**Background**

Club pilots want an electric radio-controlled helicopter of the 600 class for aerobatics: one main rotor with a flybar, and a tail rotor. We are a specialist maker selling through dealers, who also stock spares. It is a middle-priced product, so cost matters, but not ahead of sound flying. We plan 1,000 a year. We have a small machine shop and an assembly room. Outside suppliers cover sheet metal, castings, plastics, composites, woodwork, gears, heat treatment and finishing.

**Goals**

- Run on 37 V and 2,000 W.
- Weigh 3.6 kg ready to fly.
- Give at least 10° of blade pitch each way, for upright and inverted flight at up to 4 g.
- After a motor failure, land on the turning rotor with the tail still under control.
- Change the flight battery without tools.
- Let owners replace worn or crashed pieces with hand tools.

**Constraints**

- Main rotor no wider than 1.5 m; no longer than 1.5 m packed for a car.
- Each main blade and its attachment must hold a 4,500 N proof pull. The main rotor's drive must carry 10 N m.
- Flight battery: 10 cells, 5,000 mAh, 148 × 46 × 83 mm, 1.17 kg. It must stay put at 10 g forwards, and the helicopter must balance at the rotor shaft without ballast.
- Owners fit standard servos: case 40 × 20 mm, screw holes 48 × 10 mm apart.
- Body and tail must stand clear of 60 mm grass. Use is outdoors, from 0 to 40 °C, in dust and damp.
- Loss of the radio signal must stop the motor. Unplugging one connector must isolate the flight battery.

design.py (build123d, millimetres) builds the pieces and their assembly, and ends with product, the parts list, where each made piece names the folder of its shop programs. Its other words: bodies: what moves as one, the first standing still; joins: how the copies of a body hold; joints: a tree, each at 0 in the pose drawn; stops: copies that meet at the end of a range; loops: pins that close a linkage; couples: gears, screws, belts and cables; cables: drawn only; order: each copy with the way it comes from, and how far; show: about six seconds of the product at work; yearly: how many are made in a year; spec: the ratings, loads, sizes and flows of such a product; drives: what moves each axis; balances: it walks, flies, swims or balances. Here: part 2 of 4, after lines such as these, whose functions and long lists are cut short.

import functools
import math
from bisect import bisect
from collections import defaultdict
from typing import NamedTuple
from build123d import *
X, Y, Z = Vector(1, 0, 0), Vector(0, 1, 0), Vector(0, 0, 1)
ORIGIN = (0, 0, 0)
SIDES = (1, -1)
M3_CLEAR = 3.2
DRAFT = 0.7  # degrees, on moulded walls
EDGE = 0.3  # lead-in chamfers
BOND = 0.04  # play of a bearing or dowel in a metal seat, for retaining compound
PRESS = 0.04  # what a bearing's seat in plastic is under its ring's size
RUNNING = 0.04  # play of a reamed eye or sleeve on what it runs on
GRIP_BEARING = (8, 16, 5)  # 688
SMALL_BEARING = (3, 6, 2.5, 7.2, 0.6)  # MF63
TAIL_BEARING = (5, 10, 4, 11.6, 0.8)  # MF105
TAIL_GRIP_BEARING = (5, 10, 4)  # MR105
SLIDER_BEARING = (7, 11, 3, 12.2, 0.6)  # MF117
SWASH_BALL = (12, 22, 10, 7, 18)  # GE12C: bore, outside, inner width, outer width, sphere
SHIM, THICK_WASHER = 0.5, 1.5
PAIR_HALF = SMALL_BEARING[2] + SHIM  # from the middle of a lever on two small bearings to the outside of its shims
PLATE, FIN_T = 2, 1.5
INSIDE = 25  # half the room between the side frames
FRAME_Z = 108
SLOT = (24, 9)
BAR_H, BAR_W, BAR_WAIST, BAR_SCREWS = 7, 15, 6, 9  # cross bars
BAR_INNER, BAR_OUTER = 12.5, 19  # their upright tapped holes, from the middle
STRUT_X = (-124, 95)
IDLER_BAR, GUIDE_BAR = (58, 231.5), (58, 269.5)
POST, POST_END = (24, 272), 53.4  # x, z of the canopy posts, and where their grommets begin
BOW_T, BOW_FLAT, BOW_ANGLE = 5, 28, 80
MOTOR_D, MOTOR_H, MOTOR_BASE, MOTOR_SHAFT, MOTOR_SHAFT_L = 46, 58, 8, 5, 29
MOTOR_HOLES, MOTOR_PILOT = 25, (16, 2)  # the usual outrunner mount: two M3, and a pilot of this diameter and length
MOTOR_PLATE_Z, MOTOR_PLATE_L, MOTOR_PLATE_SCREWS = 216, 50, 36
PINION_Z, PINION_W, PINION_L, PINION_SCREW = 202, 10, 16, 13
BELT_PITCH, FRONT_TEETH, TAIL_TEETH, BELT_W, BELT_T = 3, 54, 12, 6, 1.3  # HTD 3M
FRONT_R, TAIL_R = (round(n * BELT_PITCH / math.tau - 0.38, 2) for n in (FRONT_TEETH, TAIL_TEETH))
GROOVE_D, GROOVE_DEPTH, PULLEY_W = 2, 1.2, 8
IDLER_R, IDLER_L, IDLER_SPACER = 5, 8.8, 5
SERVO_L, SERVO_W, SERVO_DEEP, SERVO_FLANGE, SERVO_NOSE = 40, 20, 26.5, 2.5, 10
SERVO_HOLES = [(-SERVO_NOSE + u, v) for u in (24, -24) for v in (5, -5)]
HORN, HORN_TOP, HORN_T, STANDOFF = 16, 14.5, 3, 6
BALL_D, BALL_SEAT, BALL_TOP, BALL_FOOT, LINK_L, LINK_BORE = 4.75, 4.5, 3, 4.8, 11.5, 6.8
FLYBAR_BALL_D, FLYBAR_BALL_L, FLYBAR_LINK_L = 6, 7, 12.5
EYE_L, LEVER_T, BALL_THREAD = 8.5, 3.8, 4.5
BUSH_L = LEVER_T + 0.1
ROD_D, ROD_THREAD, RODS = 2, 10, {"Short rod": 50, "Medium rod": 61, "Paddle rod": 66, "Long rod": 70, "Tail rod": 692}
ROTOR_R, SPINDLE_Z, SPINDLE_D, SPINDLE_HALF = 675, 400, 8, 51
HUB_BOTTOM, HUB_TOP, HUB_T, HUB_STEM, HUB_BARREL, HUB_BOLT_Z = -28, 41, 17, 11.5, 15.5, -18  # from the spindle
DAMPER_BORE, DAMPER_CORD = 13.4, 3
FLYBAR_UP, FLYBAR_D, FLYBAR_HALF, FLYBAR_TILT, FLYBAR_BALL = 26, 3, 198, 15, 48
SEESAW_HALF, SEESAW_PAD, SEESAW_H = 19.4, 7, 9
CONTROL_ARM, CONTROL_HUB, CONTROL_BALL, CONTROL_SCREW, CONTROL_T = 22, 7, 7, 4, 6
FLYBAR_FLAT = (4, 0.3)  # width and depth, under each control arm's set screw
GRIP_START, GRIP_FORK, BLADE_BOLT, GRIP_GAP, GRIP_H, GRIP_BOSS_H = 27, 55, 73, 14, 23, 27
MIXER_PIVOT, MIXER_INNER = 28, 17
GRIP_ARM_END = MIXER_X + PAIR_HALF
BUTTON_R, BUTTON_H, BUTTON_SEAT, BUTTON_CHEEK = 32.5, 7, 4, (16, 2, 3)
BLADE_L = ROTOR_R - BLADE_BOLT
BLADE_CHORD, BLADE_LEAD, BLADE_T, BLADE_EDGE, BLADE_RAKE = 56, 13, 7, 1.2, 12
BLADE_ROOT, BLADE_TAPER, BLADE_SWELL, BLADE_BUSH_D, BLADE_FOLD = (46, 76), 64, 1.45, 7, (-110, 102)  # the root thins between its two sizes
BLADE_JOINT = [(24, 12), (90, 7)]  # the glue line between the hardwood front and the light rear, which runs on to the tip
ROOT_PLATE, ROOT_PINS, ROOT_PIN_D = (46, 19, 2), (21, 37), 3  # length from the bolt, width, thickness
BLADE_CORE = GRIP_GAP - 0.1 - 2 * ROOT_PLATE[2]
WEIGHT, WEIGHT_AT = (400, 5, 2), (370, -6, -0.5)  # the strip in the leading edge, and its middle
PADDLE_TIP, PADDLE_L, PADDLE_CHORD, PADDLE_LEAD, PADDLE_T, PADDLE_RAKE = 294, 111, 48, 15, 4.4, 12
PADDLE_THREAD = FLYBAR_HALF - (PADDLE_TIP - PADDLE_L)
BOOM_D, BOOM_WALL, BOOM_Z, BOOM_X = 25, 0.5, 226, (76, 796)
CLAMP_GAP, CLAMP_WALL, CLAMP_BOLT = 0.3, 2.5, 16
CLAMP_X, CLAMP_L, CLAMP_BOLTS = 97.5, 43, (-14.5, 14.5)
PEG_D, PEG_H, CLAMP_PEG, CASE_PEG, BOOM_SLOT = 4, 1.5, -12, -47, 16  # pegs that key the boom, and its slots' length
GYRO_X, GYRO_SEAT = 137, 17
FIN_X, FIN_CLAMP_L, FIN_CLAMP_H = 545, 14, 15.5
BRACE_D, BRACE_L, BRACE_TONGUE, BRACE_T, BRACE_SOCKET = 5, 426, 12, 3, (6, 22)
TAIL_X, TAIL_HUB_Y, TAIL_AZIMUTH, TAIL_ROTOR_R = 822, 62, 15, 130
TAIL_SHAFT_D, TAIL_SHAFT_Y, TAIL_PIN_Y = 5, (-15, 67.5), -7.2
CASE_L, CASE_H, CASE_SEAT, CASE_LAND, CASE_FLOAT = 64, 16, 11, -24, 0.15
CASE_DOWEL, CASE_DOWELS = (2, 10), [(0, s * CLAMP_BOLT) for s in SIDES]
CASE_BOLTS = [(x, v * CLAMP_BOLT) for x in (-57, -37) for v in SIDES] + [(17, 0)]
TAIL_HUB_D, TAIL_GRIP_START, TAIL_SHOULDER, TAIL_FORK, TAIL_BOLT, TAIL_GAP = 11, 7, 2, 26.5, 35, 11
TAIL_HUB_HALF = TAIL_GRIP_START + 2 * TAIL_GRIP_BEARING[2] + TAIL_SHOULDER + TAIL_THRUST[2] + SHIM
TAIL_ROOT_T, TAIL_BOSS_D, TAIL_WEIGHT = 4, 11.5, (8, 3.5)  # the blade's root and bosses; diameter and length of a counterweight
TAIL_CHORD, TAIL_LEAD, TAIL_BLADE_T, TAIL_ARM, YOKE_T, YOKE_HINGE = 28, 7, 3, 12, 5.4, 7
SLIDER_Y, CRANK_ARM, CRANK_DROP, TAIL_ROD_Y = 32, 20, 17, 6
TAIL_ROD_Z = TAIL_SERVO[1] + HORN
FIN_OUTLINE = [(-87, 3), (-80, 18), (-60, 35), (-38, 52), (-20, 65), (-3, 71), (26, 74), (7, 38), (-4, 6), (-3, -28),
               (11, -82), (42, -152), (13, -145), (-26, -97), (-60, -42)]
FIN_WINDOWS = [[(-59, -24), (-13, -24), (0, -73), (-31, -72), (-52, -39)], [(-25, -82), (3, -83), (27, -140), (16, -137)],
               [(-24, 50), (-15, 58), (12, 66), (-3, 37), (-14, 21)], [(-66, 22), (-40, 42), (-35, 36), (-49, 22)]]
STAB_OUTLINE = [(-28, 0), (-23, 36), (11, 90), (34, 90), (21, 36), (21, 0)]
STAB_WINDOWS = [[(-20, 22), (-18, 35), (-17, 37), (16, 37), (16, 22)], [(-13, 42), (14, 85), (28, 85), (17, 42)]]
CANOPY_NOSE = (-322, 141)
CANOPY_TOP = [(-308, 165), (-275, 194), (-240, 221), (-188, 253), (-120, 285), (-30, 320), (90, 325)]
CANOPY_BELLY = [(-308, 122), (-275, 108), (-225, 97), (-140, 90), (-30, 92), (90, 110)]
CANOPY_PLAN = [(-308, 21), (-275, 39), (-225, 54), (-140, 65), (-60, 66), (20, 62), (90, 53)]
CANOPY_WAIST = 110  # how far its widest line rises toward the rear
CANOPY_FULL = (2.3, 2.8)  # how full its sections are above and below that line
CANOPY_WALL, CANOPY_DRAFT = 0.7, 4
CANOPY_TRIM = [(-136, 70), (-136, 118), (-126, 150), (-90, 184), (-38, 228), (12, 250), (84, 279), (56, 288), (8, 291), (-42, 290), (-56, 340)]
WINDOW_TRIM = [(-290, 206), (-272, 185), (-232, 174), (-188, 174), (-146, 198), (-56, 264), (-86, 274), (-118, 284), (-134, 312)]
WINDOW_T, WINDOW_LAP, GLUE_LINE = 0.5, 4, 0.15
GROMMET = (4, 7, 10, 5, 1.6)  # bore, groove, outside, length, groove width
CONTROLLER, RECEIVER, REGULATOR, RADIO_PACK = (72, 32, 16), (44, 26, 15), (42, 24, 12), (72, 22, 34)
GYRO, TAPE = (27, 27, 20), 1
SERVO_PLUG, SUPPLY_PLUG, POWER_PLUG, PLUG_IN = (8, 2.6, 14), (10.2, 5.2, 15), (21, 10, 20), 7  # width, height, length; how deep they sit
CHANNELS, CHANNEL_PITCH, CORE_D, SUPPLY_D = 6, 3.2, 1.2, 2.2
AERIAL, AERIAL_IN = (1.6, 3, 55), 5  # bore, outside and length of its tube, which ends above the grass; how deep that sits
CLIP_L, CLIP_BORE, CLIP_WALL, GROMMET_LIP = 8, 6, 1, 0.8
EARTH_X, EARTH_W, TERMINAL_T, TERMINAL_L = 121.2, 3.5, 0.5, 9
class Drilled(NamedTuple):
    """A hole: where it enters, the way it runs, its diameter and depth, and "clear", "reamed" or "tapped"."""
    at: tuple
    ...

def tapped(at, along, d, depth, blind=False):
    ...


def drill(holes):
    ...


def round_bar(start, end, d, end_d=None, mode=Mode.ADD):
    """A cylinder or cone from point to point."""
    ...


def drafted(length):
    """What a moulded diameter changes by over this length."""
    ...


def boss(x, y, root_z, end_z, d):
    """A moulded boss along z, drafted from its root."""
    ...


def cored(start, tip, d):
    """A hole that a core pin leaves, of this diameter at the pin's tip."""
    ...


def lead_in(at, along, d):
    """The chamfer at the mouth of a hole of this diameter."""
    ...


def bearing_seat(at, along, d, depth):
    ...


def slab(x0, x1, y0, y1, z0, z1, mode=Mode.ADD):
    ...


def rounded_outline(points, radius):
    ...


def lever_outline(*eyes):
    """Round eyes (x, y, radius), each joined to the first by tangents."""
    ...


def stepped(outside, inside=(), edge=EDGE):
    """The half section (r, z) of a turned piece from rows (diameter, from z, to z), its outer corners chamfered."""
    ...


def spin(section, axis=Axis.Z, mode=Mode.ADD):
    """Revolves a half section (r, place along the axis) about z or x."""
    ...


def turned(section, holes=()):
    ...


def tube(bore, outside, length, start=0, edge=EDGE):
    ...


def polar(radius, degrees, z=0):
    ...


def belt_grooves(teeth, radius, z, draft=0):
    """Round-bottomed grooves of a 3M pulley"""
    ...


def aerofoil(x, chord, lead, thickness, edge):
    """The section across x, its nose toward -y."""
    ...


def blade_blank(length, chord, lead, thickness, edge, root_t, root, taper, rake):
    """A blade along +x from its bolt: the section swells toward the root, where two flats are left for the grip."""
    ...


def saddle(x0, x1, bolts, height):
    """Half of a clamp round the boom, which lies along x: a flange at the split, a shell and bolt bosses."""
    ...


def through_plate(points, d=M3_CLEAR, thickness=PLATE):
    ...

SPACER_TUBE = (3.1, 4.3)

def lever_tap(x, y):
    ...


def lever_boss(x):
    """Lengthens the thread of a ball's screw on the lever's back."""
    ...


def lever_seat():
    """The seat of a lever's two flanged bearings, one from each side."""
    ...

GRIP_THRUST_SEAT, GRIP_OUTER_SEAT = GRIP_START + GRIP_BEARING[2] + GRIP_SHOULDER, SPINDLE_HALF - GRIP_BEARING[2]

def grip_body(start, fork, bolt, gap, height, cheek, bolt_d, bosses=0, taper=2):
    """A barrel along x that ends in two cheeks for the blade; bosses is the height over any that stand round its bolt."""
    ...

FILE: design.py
def grip_room(bores, length, moulded=True):
    """The seats along x, each with its lead-in. The outer one holds the thrust bearing and then a radial bearing, which floats so that it takes none of the pull."""
    (inner, start, _), (outer, _, end) = bores[0], bores[-1]
    spin(stepped(bores, edge=0), Axis.X, Mode.SUBTRACT)
    lead_in(X * start, X, inner)
    round_bar(X * end, X * (end + 1), outer, outer + GRIP_MOUTH, mode=Mode.SUBTRACT)
    if moulded:
        cored(X * (end + 1 + length), X * (end + 1), outer + GRIP_MOUTH)
    else:
        round_bar(X * (end + 1), X * (end + 1 + length), outer + GRIP_MOUTH, mode=Mode.SUBTRACT)


GRIP_MOUTH = 0.4
GRIP_BORES = [(GRIP_BEARING[1] + BOND, GRIP_START, GRIP_START + GRIP_BEARING[2]), (11.5, GRIP_START + GRIP_BEARING[2], GRIP_THRUST_SEAT),
              (GRIP_BEARING[1] + RUNNING, GRIP_THRUST_SEAT, SPINDLE_HALF)]
MAIN_GRIP_HOLES = [tapped((GRIP_ARM_END, -MIXER_PIVOT, 0), X, 3, 7, blind=True)]


def make_main_grip():
    with BuildPart() as piece:
        grip_body(GRIP_START, GRIP_FORK, BLADE_BOLT, GRIP_GAP, GRIP_H, 9.5, 4.1, GRIP_BOSS_H, taper=0)
        arm = [(GRIP_START + 2, -8), (GRIP_START - 3, -19), (GRIP_ARM_END + 5, -MIXER_PIVOT + 1.5), (GRIP_ARM_END + 5, -MIXER_PIVOT - 1.5),
               (GRIP_START - 2, -MIXER_PIVOT - 1.5), (GRIP_START + 19, -8)]
        extrude(rounded_outline(arm, 1), 2.2, both=True)
        round_bar((GRIP_ARM_END, -MIXER_PIVOT, 0), (GRIP_ARM_END + 11, -MIXER_PIVOT, 0), 5.9)
        grip_room(GRIP_BORES, BLADE_BOLT + 12 - SPINDLE_HALF, moulded=False)
        drill(MAIN_GRIP_HOLES)
    return piece.part


# A wooden blade: a hardwood front with a brass strip in its leading edge, and a light rear, which bring the weighted section's centre of mass to 29 % of the chord.
# Two plates, glued and pinned to the root, take the pull to the bush. Blades are weighed after painting and paired within 0.2 g.
ROOT_HOLES = [(0, BLADE_BUSH_D)] + [(x, ROOT_PIN_D + 0.1) for x in ROOT_PINS]


def main_blade_blank():
    blade_blank(BLADE_L, BLADE_CHORD, BLADE_LEAD, BLADE_T, BLADE_EDGE, BLADE_CORE, BLADE_ROOT, BLADE_TAPER, BLADE_RAKE)


def behind_joint():
    with BuildSketch(mode=Mode.PRIVATE) as rear:
        Polygon(*BLADE_JOINT, (BLADE_L + 1, BLADE_JOINT[-1][1]), (BLADE_L + 1, BLADE_CHORD), (BLADE_JOINT[0][0], BLADE_CHORD), align=None)
        fillet(rear.vertices().sort_by_distance(BLADE_JOINT[0])[0], 4.5)
    return rear.sketch


def weight_slot(z):
    with BuildSketch(Plane.XY.offset(z), mode=Mode.PRIVATE) as slot:
        with Locations(WEIGHT_AT[:2]):
            SlotCenterToCenter(WEIGHT[0], WEIGHT[1] + 0.1)
    return slot.sketch


def make_main_blade():
    with BuildPart() as piece:
        main_blade_blank()
        extrude(behind_joint(), GRIP_GAP, both=True, mode=Mode.SUBTRACT)
        extrude(weight_slot(WEIGHT_AT[2] + WEIGHT[2] / 2), -BLADE_T, mode=Mode.SUBTRACT)
        for x, d in ROOT_HOLES:
            with Locations((x, 0)):
                Cylinder(d / 2, GRIP_GAP, mode=Mode.SUBTRACT)
    return piece.part


def make_blade_rear():
    with BuildPart() as piece:
        main_blade_blank()
        extrude(behind_joint(), GRIP_GAP, both=True, mode=Mode.INTERSECT)
    return piece.part


def make_blade_weight():
    with BuildPart() as piece:
        Box(*WEIGHT)
    return piece.part


def make_blade_filler():
    """Epoxy, poured over the weight and sanded flush."""
    with BuildPart() as piece:
        main_blade_blank()
        extrude(weight_slot(WEIGHT_AT[2] - WEIGHT[2] / 2), -BLADE_T, mode=Mode.INTERSECT)
    return piece.part


ROOT_PLATE_HOLES = [Drilled((x, 0, ROOT_PLATE[2]), -Z, d, ROOT_PLATE[2]) for x, d in ROOT_HOLES]


def make_root_plate():
    length, width, thickness = ROOT_PLATE
    with BuildPart() as piece:
        with BuildSketch():
            SlotCenterPoint(((length - width / 2) / 2, 0), (0, 0), width)
        extrude(amount=thickness)
        drill(ROOT_PLATE_HOLES)
    return piece.part


MIXER_IN, MIXER_OUT = MIXER_PIVOT - MIXER_INNER, FLYBAR_BALL - MIXER_PIVOT
MIXING_LEVER_HOLES = [lever_tap(-MIXER_IN, 0), lever_tap(MIXER_OUT, 0)]


def make_mixing_lever(drilled=True):
    with BuildPart() as piece:
        extrude(lever_outline((0, 0, 5), (-MIXER_IN, 0, 2.8), (MIXER_OUT, 0, 2.8)), LEVER_T / 2, both=True)
        for x in (-MIXER_IN, MIXER_OUT):
            lever_boss(x)
        lever_seat()
        drill(MIXING_LEVER_HOLES * drilled)
    return piece.part


SEESAW_HOLES = ([Drilled((0, SEESAW_HALF, 0), -Y, 4, 2 * SEESAW_HALF)]
                + [Drilled((0, s * SEESAW_HALF, 0), Y * -s, SMALL_BEARING[1] + BOND, SMALL_BEARING[2], "reamed", blind=True) for s in SIDES]
                + [tapped((SEESAW_PAD, 0, 0), -X, 3, 2 * SEESAW_PAD)])


def make_seesaw():
    with BuildPart() as piece:
        with BuildSketch() as plan:
            Rectangle(SEESAW_H, 2 * SEESAW_HALF)
            Rectangle(2 * SEESAW_PAD, 7)
            fillet([v for v in plan.vertices() if abs(v.X) < 5 and abs(v.Y) < 5], 2.4)
        extrude(amount=SEESAW_H / 2, both=True)
        drill(SEESAW_HOLES)
    return piece.part


CONTROL_START = SEESAW_HALF + SMALL_BEARING[4] + SHIM
CONTROL_Y = CONTROL_START + CONTROL_HUB / 2
CONTROL_CRANK = CONTROL_Y - CONTROL_BALL - BALL_SEAT
FLYBAR_SPACER = FLYBAR_BALL - FLYBAR_BALL_L / 2 - CONTROL_START - CONTROL_HUB
CONTROL_TAIL = FLYBAR_D / 2 - FLYBAR_FLAT[1] + CONTROL_SCREW
CONTROL_ARM_HOLES = [Drilled((0, CONTROL_HUB / 2, 0), -Y, FLYBAR_D + 0.02, CONTROL_HUB, "reamed"), tapped((-CONTROL_TAIL, 0, 0), X, 3, CONTROL_SCREW),
                     tapped((CONTROL_ARM, -CONTROL_CRANK, 0), Y, 2, 5.5, blind=True)]
FLYBAR_COLLAR = tube(FLYBAR_D + 0.05, 8, 5)
FLYBAR_COLLAR_HOLES = [tapped((4, 0, 2.5), -X, 3, 2.8)]


def make_control_arm():
    """The flybar runs along y."""
    hub, arm, leg = CONTROL_HUB / 2, 1.6, 2.5
    with BuildPart() as piece:
        with BuildSketch() as plan:
            Polygon((-CONTROL_TAIL, -hub), (hub, -hub), (hub + 4, -arm), (CONTROL_ARM - leg, -arm), (CONTROL_ARM - leg, -CONTROL_CRANK), (CONTROL_ARM + leg, -CONTROL_CRANK),
                    (CONTROL_ARM + leg, arm), (hub + 4, arm), (hub, hub), (-CONTROL_TAIL, hub), align=None)
            fillet([v for v in plan.vertices() if abs(abs(v.Y) - arm) < 0.01], 2.5)
        extrude(amount=CONTROL_T / 2, both=True)
        drill(CONTROL_ARM_HOLES)
    return piece.part


def make_flybar_spacer():
    return turned(tube(*SPACER_TUBE, FLYBAR_SPACER, edge=0))


def make_flybar_collar():
    return turned(FLYBAR_COLLAR, FLYBAR_COLLAR_HOLES)


def make_wire(d, length):
    return turned(stepped([(d, 0, length)]))


def make_flybar():
    width, depth = FLYBAR_FLAT
    with BuildPart() as piece:
        spin(stepped([(FLYBAR_D, 0, 2 * FLYBAR_HALF)]))
        with Locations([(-s * (FLYBAR_D - depth), 0, FLYBAR_HALF + s * CONTROL_Y) for s in SIDES]):  # the flats clock the two arms to each other
            Box(FLYBAR_D, FLYBAR_D, width, mode=Mode.SUBTRACT)
    return piece.part


def make_short_rod():
    return make_wire(ROD_D, RODS["Short rod"])


def make_medium_rod():
    return make_wire(ROD_D, RODS["Medium rod"])


def make_paddle_rod():
    return make_wire(ROD_D, RODS["Paddle rod"])


def make_long_rod():
    return make_wire(ROD_D, RODS["Long rod"])


def make_tail_rod():
    return make_wire(ROD_D, RODS["Tail rod"])


PADDLE_HOLES = [tapped(ORIGIN, X, FLYBAR_D, PADDLE_THREAD + 1, blind=True)]


def make_paddle(drilled=True):
    nose, trail = -PADDLE_LEAD - 1, PADDLE_CHORD - PADDLE_LEAD + 1
    with BuildPart() as piece:
        extrude(Face(aerofoil(0, PADDLE_CHORD, PADDLE_LEAD, PADDLE_T - 0.3, 0.8)), PADDLE_L + 1, dir=X)
        with BuildSketch() as plan:
            Polygon((1, -3), (14, nose), (PADDLE_L - PADDLE_RAKE, nose), (PADDLE_L, trail), (14, trail), (1, 3), align=None)
            fillet([v for v in plan.vertices() if v.X == PADDLE_L - PADDLE_RAKE], 18)
        extrude(amount=PADDLE_T, both=True, mode=Mode.INTERSECT)
        spin([(0, 0), (2.9, 0), (2.9, PADDLE_THREAD + 3), (1, PADDLE_THREAD + 14), (0, PADDLE_THREAD + 14)], Axis.X)
        drill(PADDLE_HOLES * drilled)
    return piece.part


def make_head_button():
    with BuildPart() as piece:
        with BuildSketch(Plane.XZ):
            with BuildLine():
                Polyline((BUTTON_R - 0.1, 3), (BUTTON_R, 0), (BUTTON_R - 2, 0), (BUTTON_R - 2.1, 1.4))
                TangentArc((5, BUTTON_H - 2), (BUTTON_R - 2.1, 1.4), tangent=(1, 0))
                Polyline((5, BUTTON_H - 2), (4.8, 0), (M3_CLEAR / 2, 0), (M3_CLEAR / 2, BUTTON_SEAT), (3, BUTTON_SEAT), (3.1, BUTTON_H))
                TangentArc((3.1, BUTTON_H), (BUTTON_R - 0.1, 3), tangent=(1, 0))
            make_face()
        revolve()
        with BuildSketch(Plane.XY.offset(BUTTON_H - 1.5)):  # two cheeks key it to the hub, for a palm brakes the rotor on it
            with GridLocations(1, HUB_T + BUTTON_CHEEK[1], 1, 2):
                Rectangle(*BUTTON_CHEEK[:2])
        extrude(amount=1.5 - BUTTON_H - BUTTON_CHEEK[2], taper=DRAFT)
    return piece.part


# ---------------------------------------------------------------- boom

PEG_HOLE, BOOM_HOLE = PEG_D + 0.1, TAIL_X + CASE_PEG - BOOM_X[0]


def make_boom():
    """The tail case's pegs sit in the holes; the clamp's run in the slots, which leave room to tension the belt."""
    with BuildPart() as piece:
        spin(tube(BOOM_D - 2 * BOOM_WALL, BOOM_D, BOOM_X[1] - BOOM_X[0], edge=0))
        with BuildSketch(Plane.YZ):
            SlotOverall(2 * BOOM_SLOT, PEG_HOLE, rotation=90)
            with Locations((0, BOOM_HOLE)):
                Circle(PEG_HOLE / 2)
        extrude(amount=BOOM_D, both=True, mode=Mode.SUBTRACT)
    return piece.part


def peg(x):
    round_bar((x, 0, BOOM_D / 2 + 0.5), (x, 0, BOOM_D / 2 - PEG_H), PEG_D + 0.02, PEG_D - 0.1)


BOOM_CLAMP_BOLTS, FIN_CLAMP_BOLTS = [(x, s * CLAMP_BOLT) for x in CLAMP_BOLTS for s in SIDES], [(0, s * CLAMP_BOLT) for s in SIDES]


def bore_clamp(bolts, height):
    round_bar((-CLAMP_L, 0, 0), (CLAMP_L, 0, 0), BOOM_D, mode=Mode.SUBTRACT)
    for x, y in bolts:
        cored((x, y, 0), (x, y, height), M3_CLEAR)


def make_boom_clamp():
    with BuildPart() as piece:
        saddle(-CLAMP_L / 2, CLAMP_L / 2, BOOM_CLAMP_BOLTS, INSIDE)
        with BuildSketch(Plane.XY.offset(CLAMP_GAP)):
            with Locations([(x, 0) for x in CLAMP_BOLTS]):
                Rectangle(2.4, 2 * CLAMP_BOLT)
        extrude(amount=INSIDE - 1, taper=DRAFT)
        bore_clamp(BOOM_CLAMP_BOLTS, INSIDE)
        peg(CLAMP_PEG)
    return piece.part


def make_fin_clamp():
    with BuildPart() as piece:
        saddle(-FIN_CLAMP_L / 2, FIN_CLAMP_L / 2, FIN_CLAMP_BOLTS, FIN_CLAMP_H)
        with BuildSketch(Plane.XY.offset(CLAMP_GAP)):
            Rectangle(2.4, 2 * CLAMP_BOLT)
        extrude(amount=FIN_CLAMP_H - CLAMP_GAP, taper=DRAFT)
        bore_clamp(FIN_CLAMP_BOLTS, FIN_CLAMP_H)
    return piece.part


def make_gyro_mount():
    with BuildPart() as piece:
        for s in SIDES:
            boss(0, 0, 0, s * GYRO[0] / 2, BOOM_D + 4.4)
            with BuildSketch(Plane(ORIGIN, X, Z * s)):
                with Locations((0, s * (GYRO_SEAT - 1.5))):
                    Rectangle(GYRO[1], 3)
            extrude(amount=GYRO[0] / 2, taper=DRAFT)
        for s in SIDES:
            round_bar(ORIGIN, (0, 0, s * GYRO[0] / 2), BOOM_D + 0.04, BOOM_D + 0.32, mode=Mode.SUBTRACT)
    return piece.part


GUIDE_EYE = Vector(0, TAIL_ROD_Y + 0.3, TAIL_ROD_Z - BOOM_Z - 0.5)


def make_rod_guide():
    with BuildPart() as piece:
        with BuildSketch():
            Circle(BOOM_D / 2 + 1.6)
            with Locations((GUIDE_EYE.length / 2, 0)):
                Rectangle(GUIDE_EYE.length, 4)
            with Locations((GUIDE_EYE.length, 0)):
                Circle(3.8)
                Circle(2.4, mode=Mode.SUBTRACT)
            Circle(BOOM_D / 2 + 0.04, mode=Mode.SUBTRACT)
        extrude(amount=2.2, both=True)
    return piece.part


BRACE_FRONT = Vector(STRUT_X[1], BAR_OUTER, FRAME_Z - BOW_T - BRACE_T / 2)
BRACE_REAR = Vector(FIN_X, CLAMP_BOLT, BOOM_Z - FIN_CLAMP_H - BRACE_T / 2)
BRACE_RUN = BRACE_REAR - BRACE_FRONT
BRACE_WAY = Vector(math.hypot(BRACE_RUN.X, BRACE_RUN.Y) - 2 * BRACE_TONGUE, 0, BRACE_RUN.Z).normalized()
BRACE_BORE = BRACE_D + 0.05


def brace_point(s):
    return X * BRACE_TONGUE + BRACE_WAY * s


def make_boom_strut():
    return turned(tube(BRACE_D - 2, BRACE_D, BRACE_L, -BRACE_L / 2, edge=0))


STRUT_END_HOLES = [Drilled((0, 0, BRACE_T / 2), -Z, M3_CLEAR, BRACE_T)]


def make_strut_end(drilled=True):
    with BuildPart() as piece:
        extrude(lever_outline((0, 0, 3.8), (BRACE_TONGUE + 1.5, 0, 2.6)), BRACE_T / 2, both=True)
        round_bar(brace_point(0), brace_point(BRACE_SOCKET[0] - 1), 2.4, 7.5)
        round_bar(brace_point(BRACE_SOCKET[0] - 1), brace_point(BRACE_SOCKET[1]), 7.5)
        cored(brace_point(BRACE_SOCKET[1]), brace_point(BRACE_SOCKET[0]), BRACE_BORE)
        drill(STRUT_END_HOLES * drilled)
    return piece.part


STAB_HOLES = through_plate(FIN_CLAMP_BOLTS, thickness=FIN_T)
FIN_HOLES = through_plate(CASE_BOLTS[:4], thickness=FIN_T)


def make_horizontal_fin():
    with BuildPart() as piece:
        with BuildSketch():
            add(rounded_outline(STAB_OUTLINE[:-1] + [(x, -y) for x, y in STAB_OUTLINE[-2:0:-1]], 1.5))
            for window in STAB_WINDOWS:
                for s in SIDES:
                    add(rounded_outline([(x, s * y) for x, y in window], 1.6), mode=Mode.SUBTRACT)
        extrude(amount=FIN_T)
        drill(STAB_HOLES)
    return piece.part


def make_vertical_fin():
    with BuildPart() as piece:
        with BuildSketch():
            add(rounded_outline(FIN_OUTLINE, 2))
            for window in FIN_WINDOWS:
                add(rounded_outline(window, 1.6), mode=Mode.SUBTRACT)
        extrude(amount=FIN_T)
        drill(FIN_HOLES)
    return piece.part


# ---------------------------------------------------------------- tail rotor

def case_half():
    shell = BOOM_D + 2 * CLAMP_WALL
    saddle(-CASE_L, CASE_BOLTS[2][0] + 6, CASE_BOLTS, CASE_H)
    end = Face(Wire([Edge.make_line((-CASE_L / 2, 0, 0), (-CASE_L / 2, shell / 2, 0)), Edge.make_line((-CASE_L / 2, shell / 2, 0), (0, shell / 2, 0)),
                     Edge.make_tangent_arc((0, shell / 2, 0), X, (shell / 2, 0, 0)), Edge.make_line((shell / 2, 0, 0), (-CASE_L / 2, 0, 0))]))
    revolve(end, Axis.X)
    boss(0, 0, CLAMP_GAP, CASE_H, 15.5)
    for x, y in CASE_DOWELS:
        boss(x, y, CLAMP_GAP, CASE_DOWEL[1] / 2 + 2, 6)
    slab(-CASE_L, CASE_L, -shell, shell, -shell, CLAMP_GAP, Mode.SUBTRACT)


def case_land(half):
    """Round the shaft the halves close on each other; only over the boom do they stand apart, to squeeze it."""
    with BuildSketch(Plane.XY.offset(CLAMP_GAP), mode=Mode.PRIVATE) as land:
        add(half.faces().sort_by(Axis.Z)[0].translate(-Z * CLAMP_GAP))
        with Locations((CASE_LAND, 0)):
            Rectangle(2 * CASE_L, CASE_L, align=(Align.MIN, Align.CENTER), mode=Mode.INTERSECT)
    extrude(land.sketch, CLAMP_GAP, dir=-Z)


def case_room():
    """The room for the boom's end, the belt and the pulley, with a flat for the bearing's flange."""
    with BuildPart(mode=Mode.PRIVATE) as room:
        with BuildSketch():
            with Locations((-CASE_L, 0)):
                SlotCenterToCenter(2 * CASE_L, BOOM_D)
            split(bisect_by=Plane.XZ)
        revolve(axis=Axis.X)
        round_bar((0, 0, CASE_SEAT), (0, 0, CASE_H), 14, mode=Mode.SUBTRACT)
        round_bar(ORIGIN, (0, 0, CASE_SEAT), 14)
    return room.part


def bore_case():
    add(case_room(), mode=Mode.SUBTRACT)
    bearing_seat(Z * CASE_SEAT, Z, TAIL_BEARING[1] - PRESS, CASE_H - CASE_SEAT)
    for x, y in CASE_BOLTS:
        cored((x, y, 0), (x, y, CASE_H), M3_CLEAR)
    for x, y in CASE_DOWELS:
        bearing_seat((x, y, 0), Z, CASE_DOWEL[0] + BOND, CASE_DOWEL[1] / 2 + 0.3)
    peg(CASE_PEG)


def make_tail_case_left():
    with BuildPart() as piece:
        case_half()
        case_land(piece)
        bore_case()
    return piece.part


LUG_T, LUG_FACE = 4.2, CRANK_DROP - SHIM
TAIL_CASE_HOLES = [Drilled((-CRANK_ARM, LUG_FACE, SLIDER_Y), -Y, 3.1, LUG_T)]


def make_tail_case_right(drilled=True):
    with BuildPart() as piece:
        case_half()
        case_land(piece)
        spare = (SLIDER_Y - CLAMP_GAP) * math.tan(math.radians(DRAFT))
        with BuildSketch(Plane.XY.offset(CLAMP_GAP)):  # the bellcrank's lug
            with Locations((-CRANK_ARM, LUG_FACE - LUG_T / 2)):
                Rectangle(8, LUG_T + 2 * spare)
        extrude(amount=SLIDER_Y + 3.5, taper=DRAFT)
        bore_case()
        drill(TAIL_CASE_HOLES * drilled)
    return piece.part


TAIL_SHAFT = stepped([(TAIL_SHAFT_D, *TAIL_SHAFT_Y)])
TAIL_SHAFT_HOLES = [Drilled((TAIL_SHAFT_D / 2, 0, TAIL_PIN_Y), -X, 2, TAIL_SHAFT_D)]
TAIL_PULLEY_HALF, TAIL_NOSE_D = CASE_SEAT - TAIL_BEARING[4] - CASE_FLOAT, 6.8
TAIL_PULLEY_L = TAIL_PULLEY_HALF + PULLEY_W / 2
TAIL_PULLEY_HOLES = [Drilled((5, 0, TAIL_PIN_Y), -X, 2, 10), Drilled((0, 0, PULLEY_W / 2), -Z, TAIL_SHAFT_D + 0.02, TAIL_PULLEY_L, "reamed")]
FLANGE_L = TAIL_PULLEY_HALF - PULLEY_W / 2  # from the pulley to the bearing, which keeps it there
TAIL_FLANGE = stepped([(14, 0, 1.5), (TAIL_NOSE_D, 1.5, FLANGE_L)], [(TAIL_SHAFT_D + 0.02, 0, FLANGE_L)], 0.2)
SHAFT_NOTCH = (4, 0.4)  # width and depth, under the hub's set screw


def make_tail_shaft():
    width, depth = SHAFT_NOTCH
    with BuildPart() as piece:
        spin(TAIL_SHAFT)
        slab(-3, 3, TAIL_SHAFT_D / 2 - depth, 3, TAIL_HUB_Y - width / 2, TAIL_HUB_Y + width / 2, Mode.SUBTRACT)
        drill(TAIL_SHAFT_HOLES)
    return piece.part


def make_tail_pulley(drilled=True):
    half = PULLEY_W / 2
    with BuildPart() as piece:
        boss(0, 0, -half, -TAIL_PULLEY_HALF, TAIL_NOSE_D)
        boss(0, 0, -half - 1, 0.5 - TAIL_PULLEY_HALF, 10.05)
        round_bar((0, 0, -half - 1), (0, 0, -half), 14)
        boss(0, 0, -half, half, 2 * TAIL_R + drafted(half / 2))
        belt_grooves(TAIL_TEETH, TAIL_R, -half, DRAFT)
        for end in (half, -TAIL_PULLEY_HALF):
            cored((0, 0, end), (0, 0, -half), TAIL_SHAFT_D - 0.7)
        drill(TAIL_PULLEY_HOLES * drilled)
    return piece.part


def make_tail_pulley_flange():
    return turned(TAIL_FLANGE)


TAIL_HUB = stepped([(TAIL_SHAFT_D, -TAIL_HUB_HALF, -TAIL_GRIP_START), (6.6, -TAIL_GRIP_START, -5.5), (TAIL_HUB_D, -5.5, 5.5), (6.6, 5.5, TAIL_GRIP_START),
                    (TAIL_SHAFT_D, TAIL_GRIP_START, TAIL_HUB_HALF)], edge=0.2)
TAIL_HUB_END_HOLES = [tapped((0, 0, s * TAIL_HUB_HALF), Z * -s, 3, 6.5, blind=True) for s in SIDES]
TAIL_HUB_CROSS_HOLES = [Drilled((TAIL_HUB_D / 2, 0, 0), -X, TAIL_SHAFT_D + 0.02, TAIL_HUB_D, "reamed"), tapped((0, TAIL_HUB_D / 2, 0), -Y, 3, 3.4)]


def make_tail_hub():
    return turned(TAIL_HUB, TAIL_HUB_END_HOLES + TAIL_HUB_CROSS_HOLES)


TAIL_LINK_X = YOKE_T / 2 + BUSH_L / 2
TAIL_INNER_SEAT = TAIL_GRIP_START + TAIL_GRIP_BEARING[2]
TAIL_THRUST_SEAT = TAIL_INNER_SEAT + TAIL_SHOULDER
TAIL_GRIP_BORES = [(TAIL_GRIP_BEARING[1] - PRESS, TAIL_GRIP_START, TAIL_INNER_SEAT), (7.6, TAIL_INNER_SEAT, TAIL_THRUST_SEAT),
                   (TAIL_GRIP_BEARING[1] + RUNNING, TAIL_THRUST_SEAT, TAIL_HUB_HALF)]
TAIL_GRIP_H, TAIL_LUG = 17, 4.4
TAIL_GRIP_HOLES = [tapped((TAIL_LINK_X + BALL_SEAT, -TAIL_ARM, 0), X, 2, TAIL_LUG)]


def make_tail_grip(drilled=True):
    seat = TAIL_LINK_X + BALL_SEAT
    with BuildPart() as piece:
        grip_body(TAIL_GRIP_START, TAIL_FORK, TAIL_BOLT, TAIL_GAP, TAIL_GRIP_H, 6.5, 3.1)
        with BuildSketch():
            Polygon((seat, -5.5), (seat, -TAIL_ARM - 2.6), (seat + TAIL_LUG, -TAIL_ARM - 2.6), (seat + TAIL_LUG, -9.5), (seat + 8, -5.5), align=None)
        extrude(amount=BALL_FOOT / 2, both=True)
        grip_room(TAIL_GRIP_BORES, TAIL_BOLT + 7 - TAIL_HUB_HALF)
        drill(TAIL_GRIP_HOLES * drilled)
    return piece.part


def make_tail_blade():
    with BuildPart() as piece:
        blade_blank(TAIL_ROTOR_R - TAIL_BOLT, TAIL_CHORD, TAIL_LEAD, TAIL_BLADE_T, 0.7, TAIL_ROOT_T, (8, 22), 26, 3)
        for s in SIDES:  # the cheeks clamp these on their whole faces
            boss(0, 0, 0, s * (TAIL_GAP / 2 - 0.03), TAIL_BOSS_D)
        Cylinder(1.55, TAIL_GAP, mode=Mode.SUBTRACT)
    return piece.part


TAIL_COUNTERWEIGHT = tube(3.1, *TAIL_WEIGHT, edge=0.2)  # square to the blade's chord, a pair cancels most of its pull toward flat pitch


def make_tail_weight():
    return turned(TAIL_COUNTERWEIGHT)


SLIDER_HALF, YOKE_HUB, SLIDER_SHOULDER = SLIDER_BEARING[2], 7.5, 8.5
KNURL_D = SLIDER_BEARING[0] - 0.2  # the knurl that holds the yoke passes through the bearings
SLIDER_SLEEVE = stepped([(SLIDER_SHOULDER, -SLIDER_HALF - 1, -SLIDER_HALF), (SLIDER_BEARING[0], -SLIDER_HALF, SLIDER_HALF - 0.4),
                         (KNURL_D, SLIDER_HALF, SLIDER_HALF + YOKE_HUB)],
                        [(TAIL_SHAFT_D + 0.05, -SLIDER_HALF - 1, SLIDER_HALF + YOKE_HUB)], 0.2)
YOKE_HOLES = [tapped((YOKE_T / 2, s * TAIL_ARM, YOKE_HINGE), -X, 2, YOKE_T) for s in SIDES]
SLIDER_PIN, SLIDER_NECK, SLIDER_PIN_IN = (3, 14), 17, 7  # a dowel, the end of its boss, and how deep it sits
SLIDER_RING_HOLES = [Drilled((SLIDER_NECK, 0, 0), -X, SLIDER_PIN[0] + BOND, SLIDER_PIN_IN, "reamed", blind=True)]


def make_slider_sleeve():
    return turned(SLIDER_SLEEVE)


def make_slider_ring(drilled=True):
    half = SLIDER_HALF - SLIDER_BEARING[4]  # it stands between the flanges of its two bearings
    with BuildPart() as piece:
        for s in SIDES:
            boss(0, 0, 0, s * half, 16)
        round_bar((8.2, 0, 0), (SLIDER_NECK, 0, 0), 5.8)
        round_bar((6.5, 0, 0), (8.2, 0, 0), 4.4, 5.8)
        for s in SIDES:
            bearing_seat(Z * s * half, Z * -s, SLIDER_BEARING[1] - PRESS, half)
        drill(SLIDER_RING_HOLES * drilled)
    return piece.part


def make_pitch_yoke(drilled=True):
    with BuildPart() as piece:
        round_bar(ORIGIN, (0, 0, 1), SLIDER_SHOULDER)
        boss(0, 0, YOKE_HINGE, 1, 11.5)
        boss(0, 0, YOKE_HINGE, YOKE_HUB, 11.5)
        with BuildSketch(Plane.YZ):
            with Locations((0, YOKE_HINGE)):
                SlotCenterToCenter(2 * TAIL_ARM, 5.4)
        extrude(amount=YOKE_T / 2, both=True)
        Cylinder(KNURL_D / 2 - 0.04, 30, mode=Mode.SUBTRACT)
        drill(YOKE_HOLES * drilled)
    return piece.part


CRANK_IN = SLIDER_Y - TAIL_ROD_Y
CRANK_Z, CRANK_SLOT = CRANK_DROP + PAIR_HALF, (CRANK_ARM + 0.5, 1.2, SLIDER_PIN[0] + RUNNING)  # the slot's middle, length between centres and width
BELLCRANK_HOLES = [lever_tap(0, CRANK_IN)]


def make_bellcrank(drilled=True):
    x, length, width = CRANK_SLOT
    with BuildPart() as piece:
        with BuildSketch():
            add(lever_outline((0, 0, 5), (0, CRANK_IN, 2.8), (CRANK_ARM + 0.8, 0, 3.8)))
            with Locations((x, 0)):
                SlotCenterToCenter(length, width if drilled else width - 0.4, mode=Mode.SUBTRACT)
        extrude(amount=LEVER_T / 2, both=True)
        boss(0, CRANK_IN, -LEVER_T / 2, LEVER_T / 2 - BALL_THREAD, 4.6)
        lever_seat()
        drill(BELLCRANK_HOLES * drilled)
    return piece.part


# ---------------------------------------------------------------- canopy

def between(table, x):
    k = min(max(bisect([p[0] for p in table], x), 1), len(table) - 1)
    (x0, v0), (x1, v1) = table[k - 1], table[k]
    return v0 + (v1 - v0) * (x - x0) / (x1 - x0)


def guide_line(nose, points, outward, grow):
    """A fair line from the nose through the points, moved out by grow, as a table."""
    line = Edge.make_spline([Vector(p) for p in [nose, *points]], [Vector(0, outward), (Vector(points[-1]) - Vector(points[-2])).normalized()])
    shares = [(k / 200) ** 2 for k in range(201)]
    return [tuple(line @ s + Z.cross(line % s) * outward * grow)[:2] for s in shares]


def canopy_rib(x, width, belly, top, waist, side):
    """One side of a section, from the crest down to the keel. It leaves the seam with draft."""
    lean, points = math.tan(math.radians(CANOPY_DRAFT)), []
    for k in range(-8, 9):
        power, height = (CANOPY_FULL[0], top - waist) if k < 0 else (CANOPY_FULL[1], belly - waist)
        u, v = math.cos(k * math.pi / 16), abs(math.sin(k * math.pi / 16))
        scale = (abs(u) ** power + v ** power) ** (-1 / power)
        across = u * scale if abs(k) < 8 else 0
        points.append(Vector(x, side * width * across, waist + v * scale * (height - math.copysign(lean * width * across, height))))
    return Edge.make_spline(points, parameters=list(range(len(points))))


@functools.cache
def canopy_body(grow, sides=SIDES):
    """The canopy's shape, or one side of it, as a solid, its skin moved out by grow."""
    top, belly = guide_line(CANOPY_NOSE, CANOPY_TOP, 1, grow), guide_line(CANOPY_NOSE, CANOPY_BELLY, -1, grow)
    plan = guide_line((CANOPY_NOSE[0], 0), CANOPY_PLAN, 1, grow)
    start, end, ribs = CANOPY_NOSE[0] - grow, CANOPY_TOP[-1][0] - 2 - grow, []
    for k in range(1, 25):
        x = start + (end - start) * (k / 24) ** 2.2
        waist = CANOPY_NOSE[1] + CANOPY_WAIST * ((x - start) / (end - start)) ** 2
        edges = [canopy_rib(x, *(between(line, x) for line in (plan, belly, top)), waist, s) for s in sides]
        ribs.append(Wire(edges if sides == SIDES else [edges[0], Edge.make_line(edges[0] @ 1, edges[0] @ 0)]))
    return Solid.make_loft(ribs)


def canopy_outline():
    """What is left of the canopy in side view."""
    front = CANOPY_NOSE[0] - 20
    return rounded_outline([(front, CANOPY_TRIM[0][1]), *CANOPY_TRIM, (front, CANOPY_TRIM[-1][1])], 6.5)


def window_outline(inset=0):
    with BuildSketch(mode=Mode.PRIVATE) as outline:
        with BuildLine():
            Spline(WINDOW_TRIM[:6])
            Spline(WINDOW_TRIM[5:])
            Polyline(WINDOW_TRIM[-1], (WINDOW_TRIM[0][0], WINDOW_TRIM[-1][1]), WINDOW_TRIM[0])
        make_face()
        if inset:
            offset(amount=-inset)
        fillet(outline.vertices(), 6.5 if inset else 3)
    return outline.sketch.face()


def seen_from_side(face, y0, y1):
    return Solid.extrude(Plane.XZ.offset(-y0) * face, Y * (y1 - y0))


def canopy_half(side):
    # Two halves that are glued along the crest and the keel
    with BuildPart() as piece:
        add(canopy_body(0, (side,)))
        add(canopy_body(-CANOPY_WALL), mode=Mode.SUBTRACT)
        add(seen_from_side(canopy_outline(), -80, 80), mode=Mode.INTERSECT)
        add(seen_from_side(window_outline(WINDOW_LAP), -80, 80), mode=Mode.SUBTRACT)
        round_bar((POST[0], -80, POST[1]), (POST[0], 80, POST[1]), GROMMET[1], mode=Mode.SUBTRACT)
    return piece.part


def make_canopy_left():
    return canopy_half(-1)


def make_canopy_right():
    return canopy_half(1)

def make_window():
    with BuildPart() as piece:
        add(canopy_body(GLUE_LINE + WINDOW_T))
        add(seen_from_side(window_outline(), -80, 80), mode=Mode.INTERSECT)
        add(canopy_body(GLUE_LINE), mode=Mode.SUBTRACT)
    return piece.part


# ---------------------------------------------------------------- bought parts

CAP_HEAD = {2: (3.8, 1.5), 2.5: (4.5, 2), 3: (5.5, 2.5), 4: (7, 3)}  # ISO 4762: head, key
NUT = {2: (4, 1.6), 2.5: (5, 2), 3: (5.5, 2.4), 4: (7, 3.2)}  # across the flats, height


def hexagon(across, z0, z1, mode=Mode.ADD):
    with BuildSketch(Plane.XY.offset(z0), mode=Mode.PRIVATE) as flats:
        RegularPolygon(across / 2, 6, major_radius=False)
    extrude(flats.sketch, z1 - z0, mode=mode)


def make_screw(standard, d, length):
    head, key = CAP_HEAD[d]
    tip = [(0, -length), (0.38 * d, -length), (d / 2, 0.12 * d - length)]
    section, top = {"ISO4762": ([(d / 2, 0), (head / 2, 0), (head / 2, 0.9 * d), (0.45 * head, d)], d),
                    "ISO7380": ([(d / 2, 0), (2.85, 0), (2.85, 0.3), (2.3, 1.1), (1.3, 1.65)], 1.65),
                    "ISO10642": ([(d / 2, -1.86), (3.36, 0)], 0), "ISO4026": ([(d / 2, 0)], 0), "ROD": ([(d / 2, 0)], 0)}[standard]
    with BuildPart() as piece:
        spin(tip + section + [(0, top)])
        if standard != "ROD":
            hexagon({"ISO4762": key, "ISO4026": 1.5}.get(standard, 2), top - 0.4 * d, top, Mode.SUBTRACT)
    return piece.part


def make_nut(d, nylon=True):
    across, height = NUT[d]
    with BuildPart() as piece:
        hexagon(across, 0, height)
        if nylon:
            round_bar((0, 0, height), (0, 0, d + 1), 0.94 * across, 0.8 * across)
        Cylinder(d / 2, 20, mode=Mode.SUBTRACT)
    return piece.part


def make_ring(bore, outside, length):
    return turned(tube(bore, outside, length, edge=0))


def race(size):
    return size[0] + round(max(0.32 * (size[1] - size[0]), 1.3), 1)


def make_inner_ring(size):
    return make_ring(size[0], race(size), size[2])


def make_outer_ring(size):
    """Any flange is at the top."""
    outside, width = size[1:3]
    rows = [(outside, 0, width - size[4]), (size[3], width - size[4], width)] if size[3:] else [(outside, 0, width)]
    return turned(stepped(rows, [(race(size) + 0.4, 0, width)], 0.1))


def make_thrust_cage(size):
    """The race with the wide bore and the caged balls; it lies toward the hub."""
    return make_ring(size[0] + 0.2, size[1], 0.7 * size[2])


def make_thrust_race(size):
    return turned(tube(size[0], size[1] - 0.2, 0.3 * size[2], 0.7 * size[2], 0))


def make_swash_ball():
    with BuildPart() as piece:
        Sphere(SWASH_BALL[4] / 2)
        Box(SWASH_BALL[1], SWASH_BALL[1], SWASH_BALL[2], mode=Mode.INTERSECT)
        Cylinder(SWASH_BALL[0] / 2, 20, mode=Mode.SUBTRACT)
    return piece.part


def make_swash_ball_race():
    with BuildPart() as piece:
        Cylinder(SWASH_BALL[1] / 2, SWASH_BALL[3])
        Sphere(SWASH_BALL[4] / 2 + 0.04, mode=Mode.SUBTRACT)
    return piece.part


def make_ball_link(ball, length):
    with BuildPart() as piece:
        extrude(lever_outline((0, 0, ball / 2 + 1.3), (length - 6, 0, 1.8)), 1.1, both=True)
        spin([(0, length - 7.6), (1.1, length - 7.6), (2.1, length - 6.4), (2.1, length), (0, length)], Axis.X)
        Sphere(ball / 2 + 0.04, mode=Mode.SUBTRACT)
        round_bar((length - LINK_BORE, 0, 0), (length, 0, 0), ROD_D, mode=Mode.SUBTRACT)
    return piece.part


def make_link_ball(ball, bore, below, above, foot=0):
    """foot is the diameter of the collar that it stands on."""
    with BuildPart() as piece:
        Sphere(ball / 2)
        round_bar((0, 0, -below), (0, 0, above), bore + 0.7)
        if foot:
            spin([(0, -below), (foot / 2, -below), (foot / 2, 0.6 - below), (bore / 2 + 0.35, -ball / 2), (0, -ball / 2)])
        Cylinder(bore / 2, 20, mode=Mode.SUBTRACT)
    return piece.part


def make_o_ring():
    with BuildPart() as piece:
        Torus((SPINDLE_D + DAMPER_CORD) / 2, DAMPER_CORD / 2)
    return piece.part


def make_grommet():
    bore, groove, outside, length, width = GROMMET
    lip = (length - width) / 2
    return turned(stepped([(outside, 0, lip), (groove, lip, length - lip), (outside, length - lip, length)], [(bore, 0, length)]))


def make_slot_grommet():
    with BuildPart() as piece:
        for grow, half, mode in ((1, PLATE / 2 + GROMMET_LIP, Mode.ADD), (2, PLATE / 2, Mode.SUBTRACT), (0, PLATE / 2, Mode.ADD), (-0.8, PLATE, Mode.SUBTRACT)):
            with BuildSketch():
                RectangleRounded(SLOT[0] + 2 * grow, SLOT[1] + 2 * grow, 4 + grow)
            extrude(amount=half, both=True, mode=mode)
    return piece.part


def make_cable_clip():
    """The lead runs through it along x."""
    outside = CLIP_BORE + 2 * CLIP_WALL
    with BuildPart() as piece:
        with BuildSketch(Plane.YZ):
            Rectangle(12, CLIP_WALL, align=(Align.CENTER, Align.MIN))
            with Locations((0, outside / 2)):
                RectangleRounded(outside, outside, 2)
                RectangleRounded(CLIP_BORE, CLIP_BORE, 1, mode=Mode.SUBTRACT)
        extrude(amount=CLIP_L / 2, both=True)
    return piece.part


def make_earth_clip():
    with BuildPart() as piece:
        spin(tube(BOOM_D, BOOM_D + 1, EARTH_W, -EARTH_W / 2, 0))
        slab(BOOM_D / 2 + 0.1, BOOM_D / 2 + 3, -2.5, 2.5, -EARTH_W / 2, EARTH_W / 2)  # the ear, crimped on the lead
    return piece.part


def make_ring_terminal():
    with BuildPart() as piece:
        extrude(lever_outline((0, 0, 3), (TERMINAL_L - 2, 0, 1.4)), TERMINAL_T)
        round_bar((4, 0, 1.4), (TERMINAL_L, 0, 1.4), 2.4)
        Cylinder(M3_CLEAR / 2, 4, mode=Mode.SUBTRACT)
    return piece.part


def make_dowel(d, length):
    return turned(stepped([(d, 0, length)], edge=d / 10))


def make_servo_case():
    middle = SERVO_NOSE - SERVO_L / 2
    with BuildPart() as piece:
        with BuildSketch():
            with Locations((middle, 0)):
                RectangleRounded(SERVO_L, SERVO_W, 1.5)
        extrude(amount=-SERVO_DEEP)
        with BuildSketch():
            with Locations((middle, 0)):
                RectangleRounded(54, SERVO_W - 1, 1.5)
            with Locations(SERVO_HOLES):
                Circle(1.35, mode=Mode.SUBTRACT)
        extrude(amount=SERVO_FLANGE)
        with BuildSketch():
            with Locations((middle, 0)):
                RectangleRounded(SERVO_L - 1, SERVO_W - 1, 2)
        extrude(amount=8.5)
        boss(0, 0, 8.5, 10.5, 13)
        round_bar((0, 0, 2), (0, 0, 11), 6.06, mode=Mode.SUBTRACT)
    return piece.part


def make_servo_horn():
    with BuildPart() as piece:
        extrude(Pos(0, 0, HORN_TOP) * lever_outline((0, 0, 4.5), (HORN, 0, 2.5)), -HORN_T)
        round_bar((0, 0, 2.05), (0, 0, HORN_TOP), 6)
        boss(0, 0, HORN_TOP, HORN_TOP + 1, 5)
        round_bar((HORN, 0, 10), (HORN, 0, HORN_TOP), 2, mode=Mode.SUBTRACT)
    return piece.part


def make_motor_stator():
    with BuildPart() as piece:
        rows = [(MOTOR_PILOT[0] - 0.03, -MOTOR_PILOT[1], 0), (MOTOR_D - 1, 0, MOTOR_BASE), (MOTOR_D - 10, MOTOR_BASE, MOTOR_H - 9)]
        spin(stepped(rows, [(MOTOR_SHAFT + 0.06, -MOTOR_PILOT[1], MOTOR_H - 9)], 0.8))
        for s in SIDES:
            round_bar((0, s * MOTOR_HOLES / 2, 0), (0, s * MOTOR_HOLES / 2, 7), 3, mode=Mode.SUBTRACT)
    return piece.part


MOTOR_Z = MOTOR_PLATE_Z + BAR_H
SHAFT_FLAT = 2


def make_motor_rotor():
    r, shaft, skirt, flat_z = MOTOR_D / 2, MOTOR_SHAFT / 2, MOTOR_BASE + 0.5, PINION_Z + PINION_SCREW - MOTOR_Z
    with BuildPart() as piece:
        spin([(0, -MOTOR_SHAFT_L), (shaft - EDGE, -MOTOR_SHAFT_L), (shaft, EDGE - MOTOR_SHAFT_L), (shaft, MOTOR_H - 8.9), (r - 4.5, MOTOR_H - 8.9), (r - 4.5, skirt),
              (r, skirt), (r, MOTOR_H - 7), (r - 5, MOTOR_H - 3), (6, MOTOR_H - 2), (5, MOTOR_H), (0, MOTOR_H)])
        with Locations((0, 0, MOTOR_H - 4)):
            with PolarLocations(12.5, 6):
                Cylinder(4, 10, mode=Mode.SUBTRACT)
        slab(SHAFT_FLAT, 3, -3, 3, flat_z - 3, flat_z + 3, Mode.SUBTRACT)
    return piece.part


def make_box(size, radius=2):
    """A unit in its case or shrink sleeve, standing on z = 0."""
    with BuildPart() as piece:
        Box(*size, align=(Align.CENTER, Align.CENTER, Align.MIN))
        if radius:
            fillet(piece.edges(), radius)
    return piece.part


def make_tape(size):
    return make_box((size[0] - 4, size[1] - 4, TAPE), 0)


def make_plug(size):
    """Its tip is at the origin; two bevelled corners key it."""
    w, h, bevel = size[0] / 2, size[1] / 2, size[1] / 4
    with BuildPart() as piece:
        with BuildSketch():
            Polygon((-w, -h), (w, -h), (w, h - bevel), (w - bevel, h), (bevel - w, h), (-w, h - bevel), align=None)
        extrude(amount=size[2])
    return piece.part


# Sockets of each unit: the plug, its size, the socket's mouth, the way it opens and the way its width lies
SOCKETS = {
    "Receiver": [("Servo plug", SERVO_PLUG, Vector(RECEIVER[0] / 2, CHANNEL_PITCH * (k - (CHANNELS - 1) / 2), RECEIVER[2] / 2), X, Z) for k in range(CHANNELS)]
    + [("Supply plug", SUPPLY_PLUG, Vector(-8, -RECEIVER[1] / 2, REGULATOR[2] / 2), -Y, X)],
    "Regulator": [("Supply plug", SUPPLY_PLUG, Vector(5, -REGULATOR[1] / 2, REGULATOR[2] / 2), -Y, X)],
    "Gyro": [("Servo plug", SERVO_PLUG, Vector(5, GYRO[1] / 2, GYRO[2] / 2), Y, X)],
    "Controller": [("Battery plug", POWER_PLUG, Vector(-CONTROLLER[0] / 2, 0, CONTROLLER[2] / 2), -X, Y), ("Motor plug", POWER_PLUG, Vector(14, 0, CONTROLLER[2]), Z, Y)],
}
AERIAL_OUTLET = Vector(-RECEIVER[0] / 2, -6, RECEIVER[2] / 2)


def make_unit(name, size):
    plugs = [Plane(mouth - out * PLUG_IN, across, out) * make_plug((w - 0.05, h, length)) for _, (w, h, length), mouth, out, across in SOCKETS[name]]
    case = make_box(size)
    with BuildPart() as piece:
        add(case)
        add(plugs, mode=Mode.SUBTRACT)
        if name == "Controller":
            with Locations((-10, 0, size[2])):
                with GridLocations(1, 4, 1, 6):  # cooling ribs
                    Box(32, 2, 5, mode=Mode.SUBTRACT)
        if name == "Regulator":
            with Locations((-10, 0, size[2])):  # the radio's switch
                Box(5, 4, 6)
        if name == "Receiver":
            round_bar(AERIAL_OUTLET, AERIAL_OUTLET + X * AERIAL_IN, AERIAL[1] + BOND, mode=Mode.SUBTRACT)
    return piece.part


def make_strap(pack, breadth):
    """Round a pack, its pad and the plate under it."""
    width, height = pack[1], pack[2] + TAPE + PLATE
    with BuildPart() as piece:
        with BuildSketch(Plane.YZ):
            RectangleRounded(width + 2, height + 2, 1.5)
            RectangleRounded(width, height, 0.3, mode=Mode.SUBTRACT)
        extrude(amount=breadth / 2, both=True)
    return piece.part


def make_belt():
    """Round the front pulley, in between the idlers, and with a quarter twist to the tail pulley. Its teeth lie in the grooves"""
    idler, reach = Vector(IDLER_BAR[0], BAR_INNER), FRONT_R + BELT_T + IDLER_R
    leave = math.degrees(math.atan2(idler.Y, idler.X) + math.acos(reach / idler.length))
    run, start, end = BAR_INNER - IDLER_R - BELT_T / 2, idler.X + 12, TAIL_X - 8

    def flank(out):
        r, back = FRONT_R + out, IDLER_R + BELT_T - out
        return [ThreePointArc((-r, 0), polar(r, (180 + leave) / 2), polar(r, leave)), Line(polar(r, leave), idler - polar(back, leave)),
                ThreePointArc(idler - polar(back, leave), idler - polar(back, (90 + leave) / 2), idler - Y * back), Line(idler - Y * back, (start, idler.Y - back))]

    with BuildPart() as piece:
        with BuildSketch():
            with BuildLine():
                inner, outer = flank(0), flank(BELT_T)
                Line(inner[0] @ 0, outer[0] @ 0)
                Line(inner[-1] @ 1, outer[-1] @ 1)
            make_face()
            mirror(about=Plane.XZ)
        extrude(amount=BELT_W / 2, both=True)
        for s in SIDES:
            for k in range(7):
                r, turn = run + (TAIL_R + BELT_T / 2 - run) * k / 6, math.radians(15 * k)
                out = Vector(0, math.cos(turn), math.sin(turn)) * s
                with BuildSketch(Plane(X * (start + (end - start) * k / 6) + out * r, out, X)):
                    Rectangle(BELT_T, BELT_W)
            loft()
        with BuildSketch(Plane.XZ):
            with Locations((end, 0)):
                SlotCenterToCenter(16, 2 * (TAIL_R + BELT_T))
                SlotCenterToCenter(16, 2 * TAIL_R, mode=Mode.SUBTRACT)
                Rectangle(40, 40, align=(Align.MAX, Align.CENTER), mode=Mode.SUBTRACT)
        extrude(amount=BELT_W / 2, both=True)
    return piece.part


# ---------------------------------------------------------------- where the copies go, and in what order

PLACES, BODIES = defaultdict(list), defaultdict(list)
JOINS, JOINTS, LOOPS, STOPS, CABLES = [], [], [], [], []
UNITS, PLUG_ENDS = {}, defaultdict(list)
CRANK_BALL = Vector(TAIL_X - CRANK_ARM, TAIL_ROD_Y, BOOM_Z - CRANK_Z - LEVER_T / 2 - BALL_SEAT)


def place(at=ORIGIN, z=Z, x=None):
    return Location(Plane(origin=at, z_dir=z, x_dir=x or (Y if abs(z.X) > 0.9 else X - z * z.X)))


def join(a, b, how):
    JOINS.append([a, b, how])


def push_fit(a, b):
    # A bearing that is pushed on or in by hand and then shut in by its neighbours, or a plug held by its sprung contacts
    join(a, b, "press")


class Stage:
    """A frame in which copies are placed, with the list of steps that puts them together."""

    def __init__(self, frame=Location(), steps=None):
        self.frame, self.steps = frame, [] if steps is None else steps

    def inner(self, frame):
        return Stage(self.frame * frame, self.steps)

    def aside(self):
        return Stage(self.frame)

    def point(self, at):
        return [round(v, 4) for v in (self.frame * Pos(Vector(at))).position]

    def way(self, along):
        return [round(v, 6) for v in (self.frame * Pos(along)).position - self.frame.position]

    def copy(self, piece, body, at=ORIGIN, z=Z, x=None):
        PLACES[piece].append(self.frame * place(at, z, x))
        BODIES[body].append(f"{piece}-{len(PLACES[piece])}")
        return BODIES[body][-1]

    def step(self, names, way, travel):
        """way is where they come from, or a list of straight moves from their place outward."""
        if isinstance(way, list):
            self.steps.append({"put": names, "path": [self.way(move) for move in way]})
        else:
            self.steps.append({"put": names, "in_place": way} if isinstance(way, str) else {"put": names, "from": self.way(way), "travel": travel})

    def put(self, piece, body, at=ORIGIN, z=Z, x=None, way=None, travel=25):
        name = self.copy(piece, body, at, z, x)
        self.step([name], way or z, travel)
        return name

    def fit(self, name, group, way, travel=0):
        self.steps.append({"group": name, "steps": group.steps})
        self.step(["@" + name], way, travel)

    def screws(self, piece, body, points, out):
        # Every thread without a locknut takes thread locker, or cyanoacrylate in nylon; only those that hold the blade grips are listed as glued
        names = [self.copy(piece, body, at, out) for at in points]
        self.step(names, out, 6 + float(piece.rpartition("x")[2]) if "x" in piece else 12)
        return names

    def bearing(self, kind, shaft_body, housing_body, at, z, way=None, travel=12):
        """A bearing that stands on the point; gives its inner and its outer ring."""
        rings = [self.copy(f"{kind} inner ring", shaft_body, at, z), self.copy(f"{kind} outer ring", housing_body, at, z)]
        self.step(rings, way or z, travel)
        return rings

    def joint(self, name, kind, on, at, axis, **more):
        JOINTS.append({"name": name, "type": kind, "on": on, "moves": name, "at": self.point(at), "axis": self.way(axis), **more})

    def loop(self, a, b, at, axis, **more):
        LOOPS.append({"between": [a, b], "at": self.point(at), "axis": self.way(axis), **more})


def link_end(stage, body, ball_body, at, axis, along, kind="Ball link", ball="Link ball"):
    """A ball link with its ball, screwed on to a rod that runs off along the given way. The rod forms its own thread in the nylon, which locks it at any length."""
    names = [stage.copy(kind, body, at, (axis - along * axis.dot(along)).normalized(), along), stage.copy(ball, ball_body, at, axis)]
    stage.step(names, -along, 12)


def ball_screw(stage, body, at, axis):
    stage.screws("Screw M2x12", body, [Vector(at) + axis * BALL_TOP], axis)
    if body.endswith("servo"):  # a horn is too thin to hold by its thread alone
        stage.put("Nut M2", body, Vector(at) - axis * (BALL_SEAT + HORN_T), -axis, travel=2)


def pushrod(stage, name, rod, first, second, way, travel=15, last_screw=True):
    """A rod between two balls, each given as body, centre and the way its screw's head points."""
    (body_a, a, axis_a), (body_b, b, axis_b) = first, second
    along, group = (Vector(b) - Vector(a)).normalized(), stage.aside()
    group.put(rod, name, (Vector(a) + Vector(b) - along * RODS[rod]) / 2, along)
    link_end(group, name, body_a, a, axis_a, along)
    link_end(group, name, body_b, b, axis_b, -along)
    stage.fit(name, group, way, travel)
    ball_screw(stage, body_a, a, axis_a)
    if last_screw:
        ball_screw(stage, body_b, b, axis_b)
    stage.joint(name, "ball", body_a, a, axis_a)
    stage.loop(name, body_b, b, axis_b, type="ball")


def lever_bearings(stage, lever, name, carrier, at, axis):
    """Two flanged bearings in a lever whose middle is at the point."""
    for s in SIDES:
        push_fit(stage.bearing("Small bearing", carrier, name, at, axis * s)[1], lever)


def pivot(stage, name, carrier, at, axis, screw):
    """The outer shim and the screw that clamp such a pair of bearings."""
    stage.put("Shim", carrier, Vector(at) + axis * SMALL_BEARING[2], axis, travel=8)
    stage.screws(screw, carrier, [Vector(at) + axis * PAIR_HALF], axis)
    stage.joint(name, "hinge", carrier, at, axis)
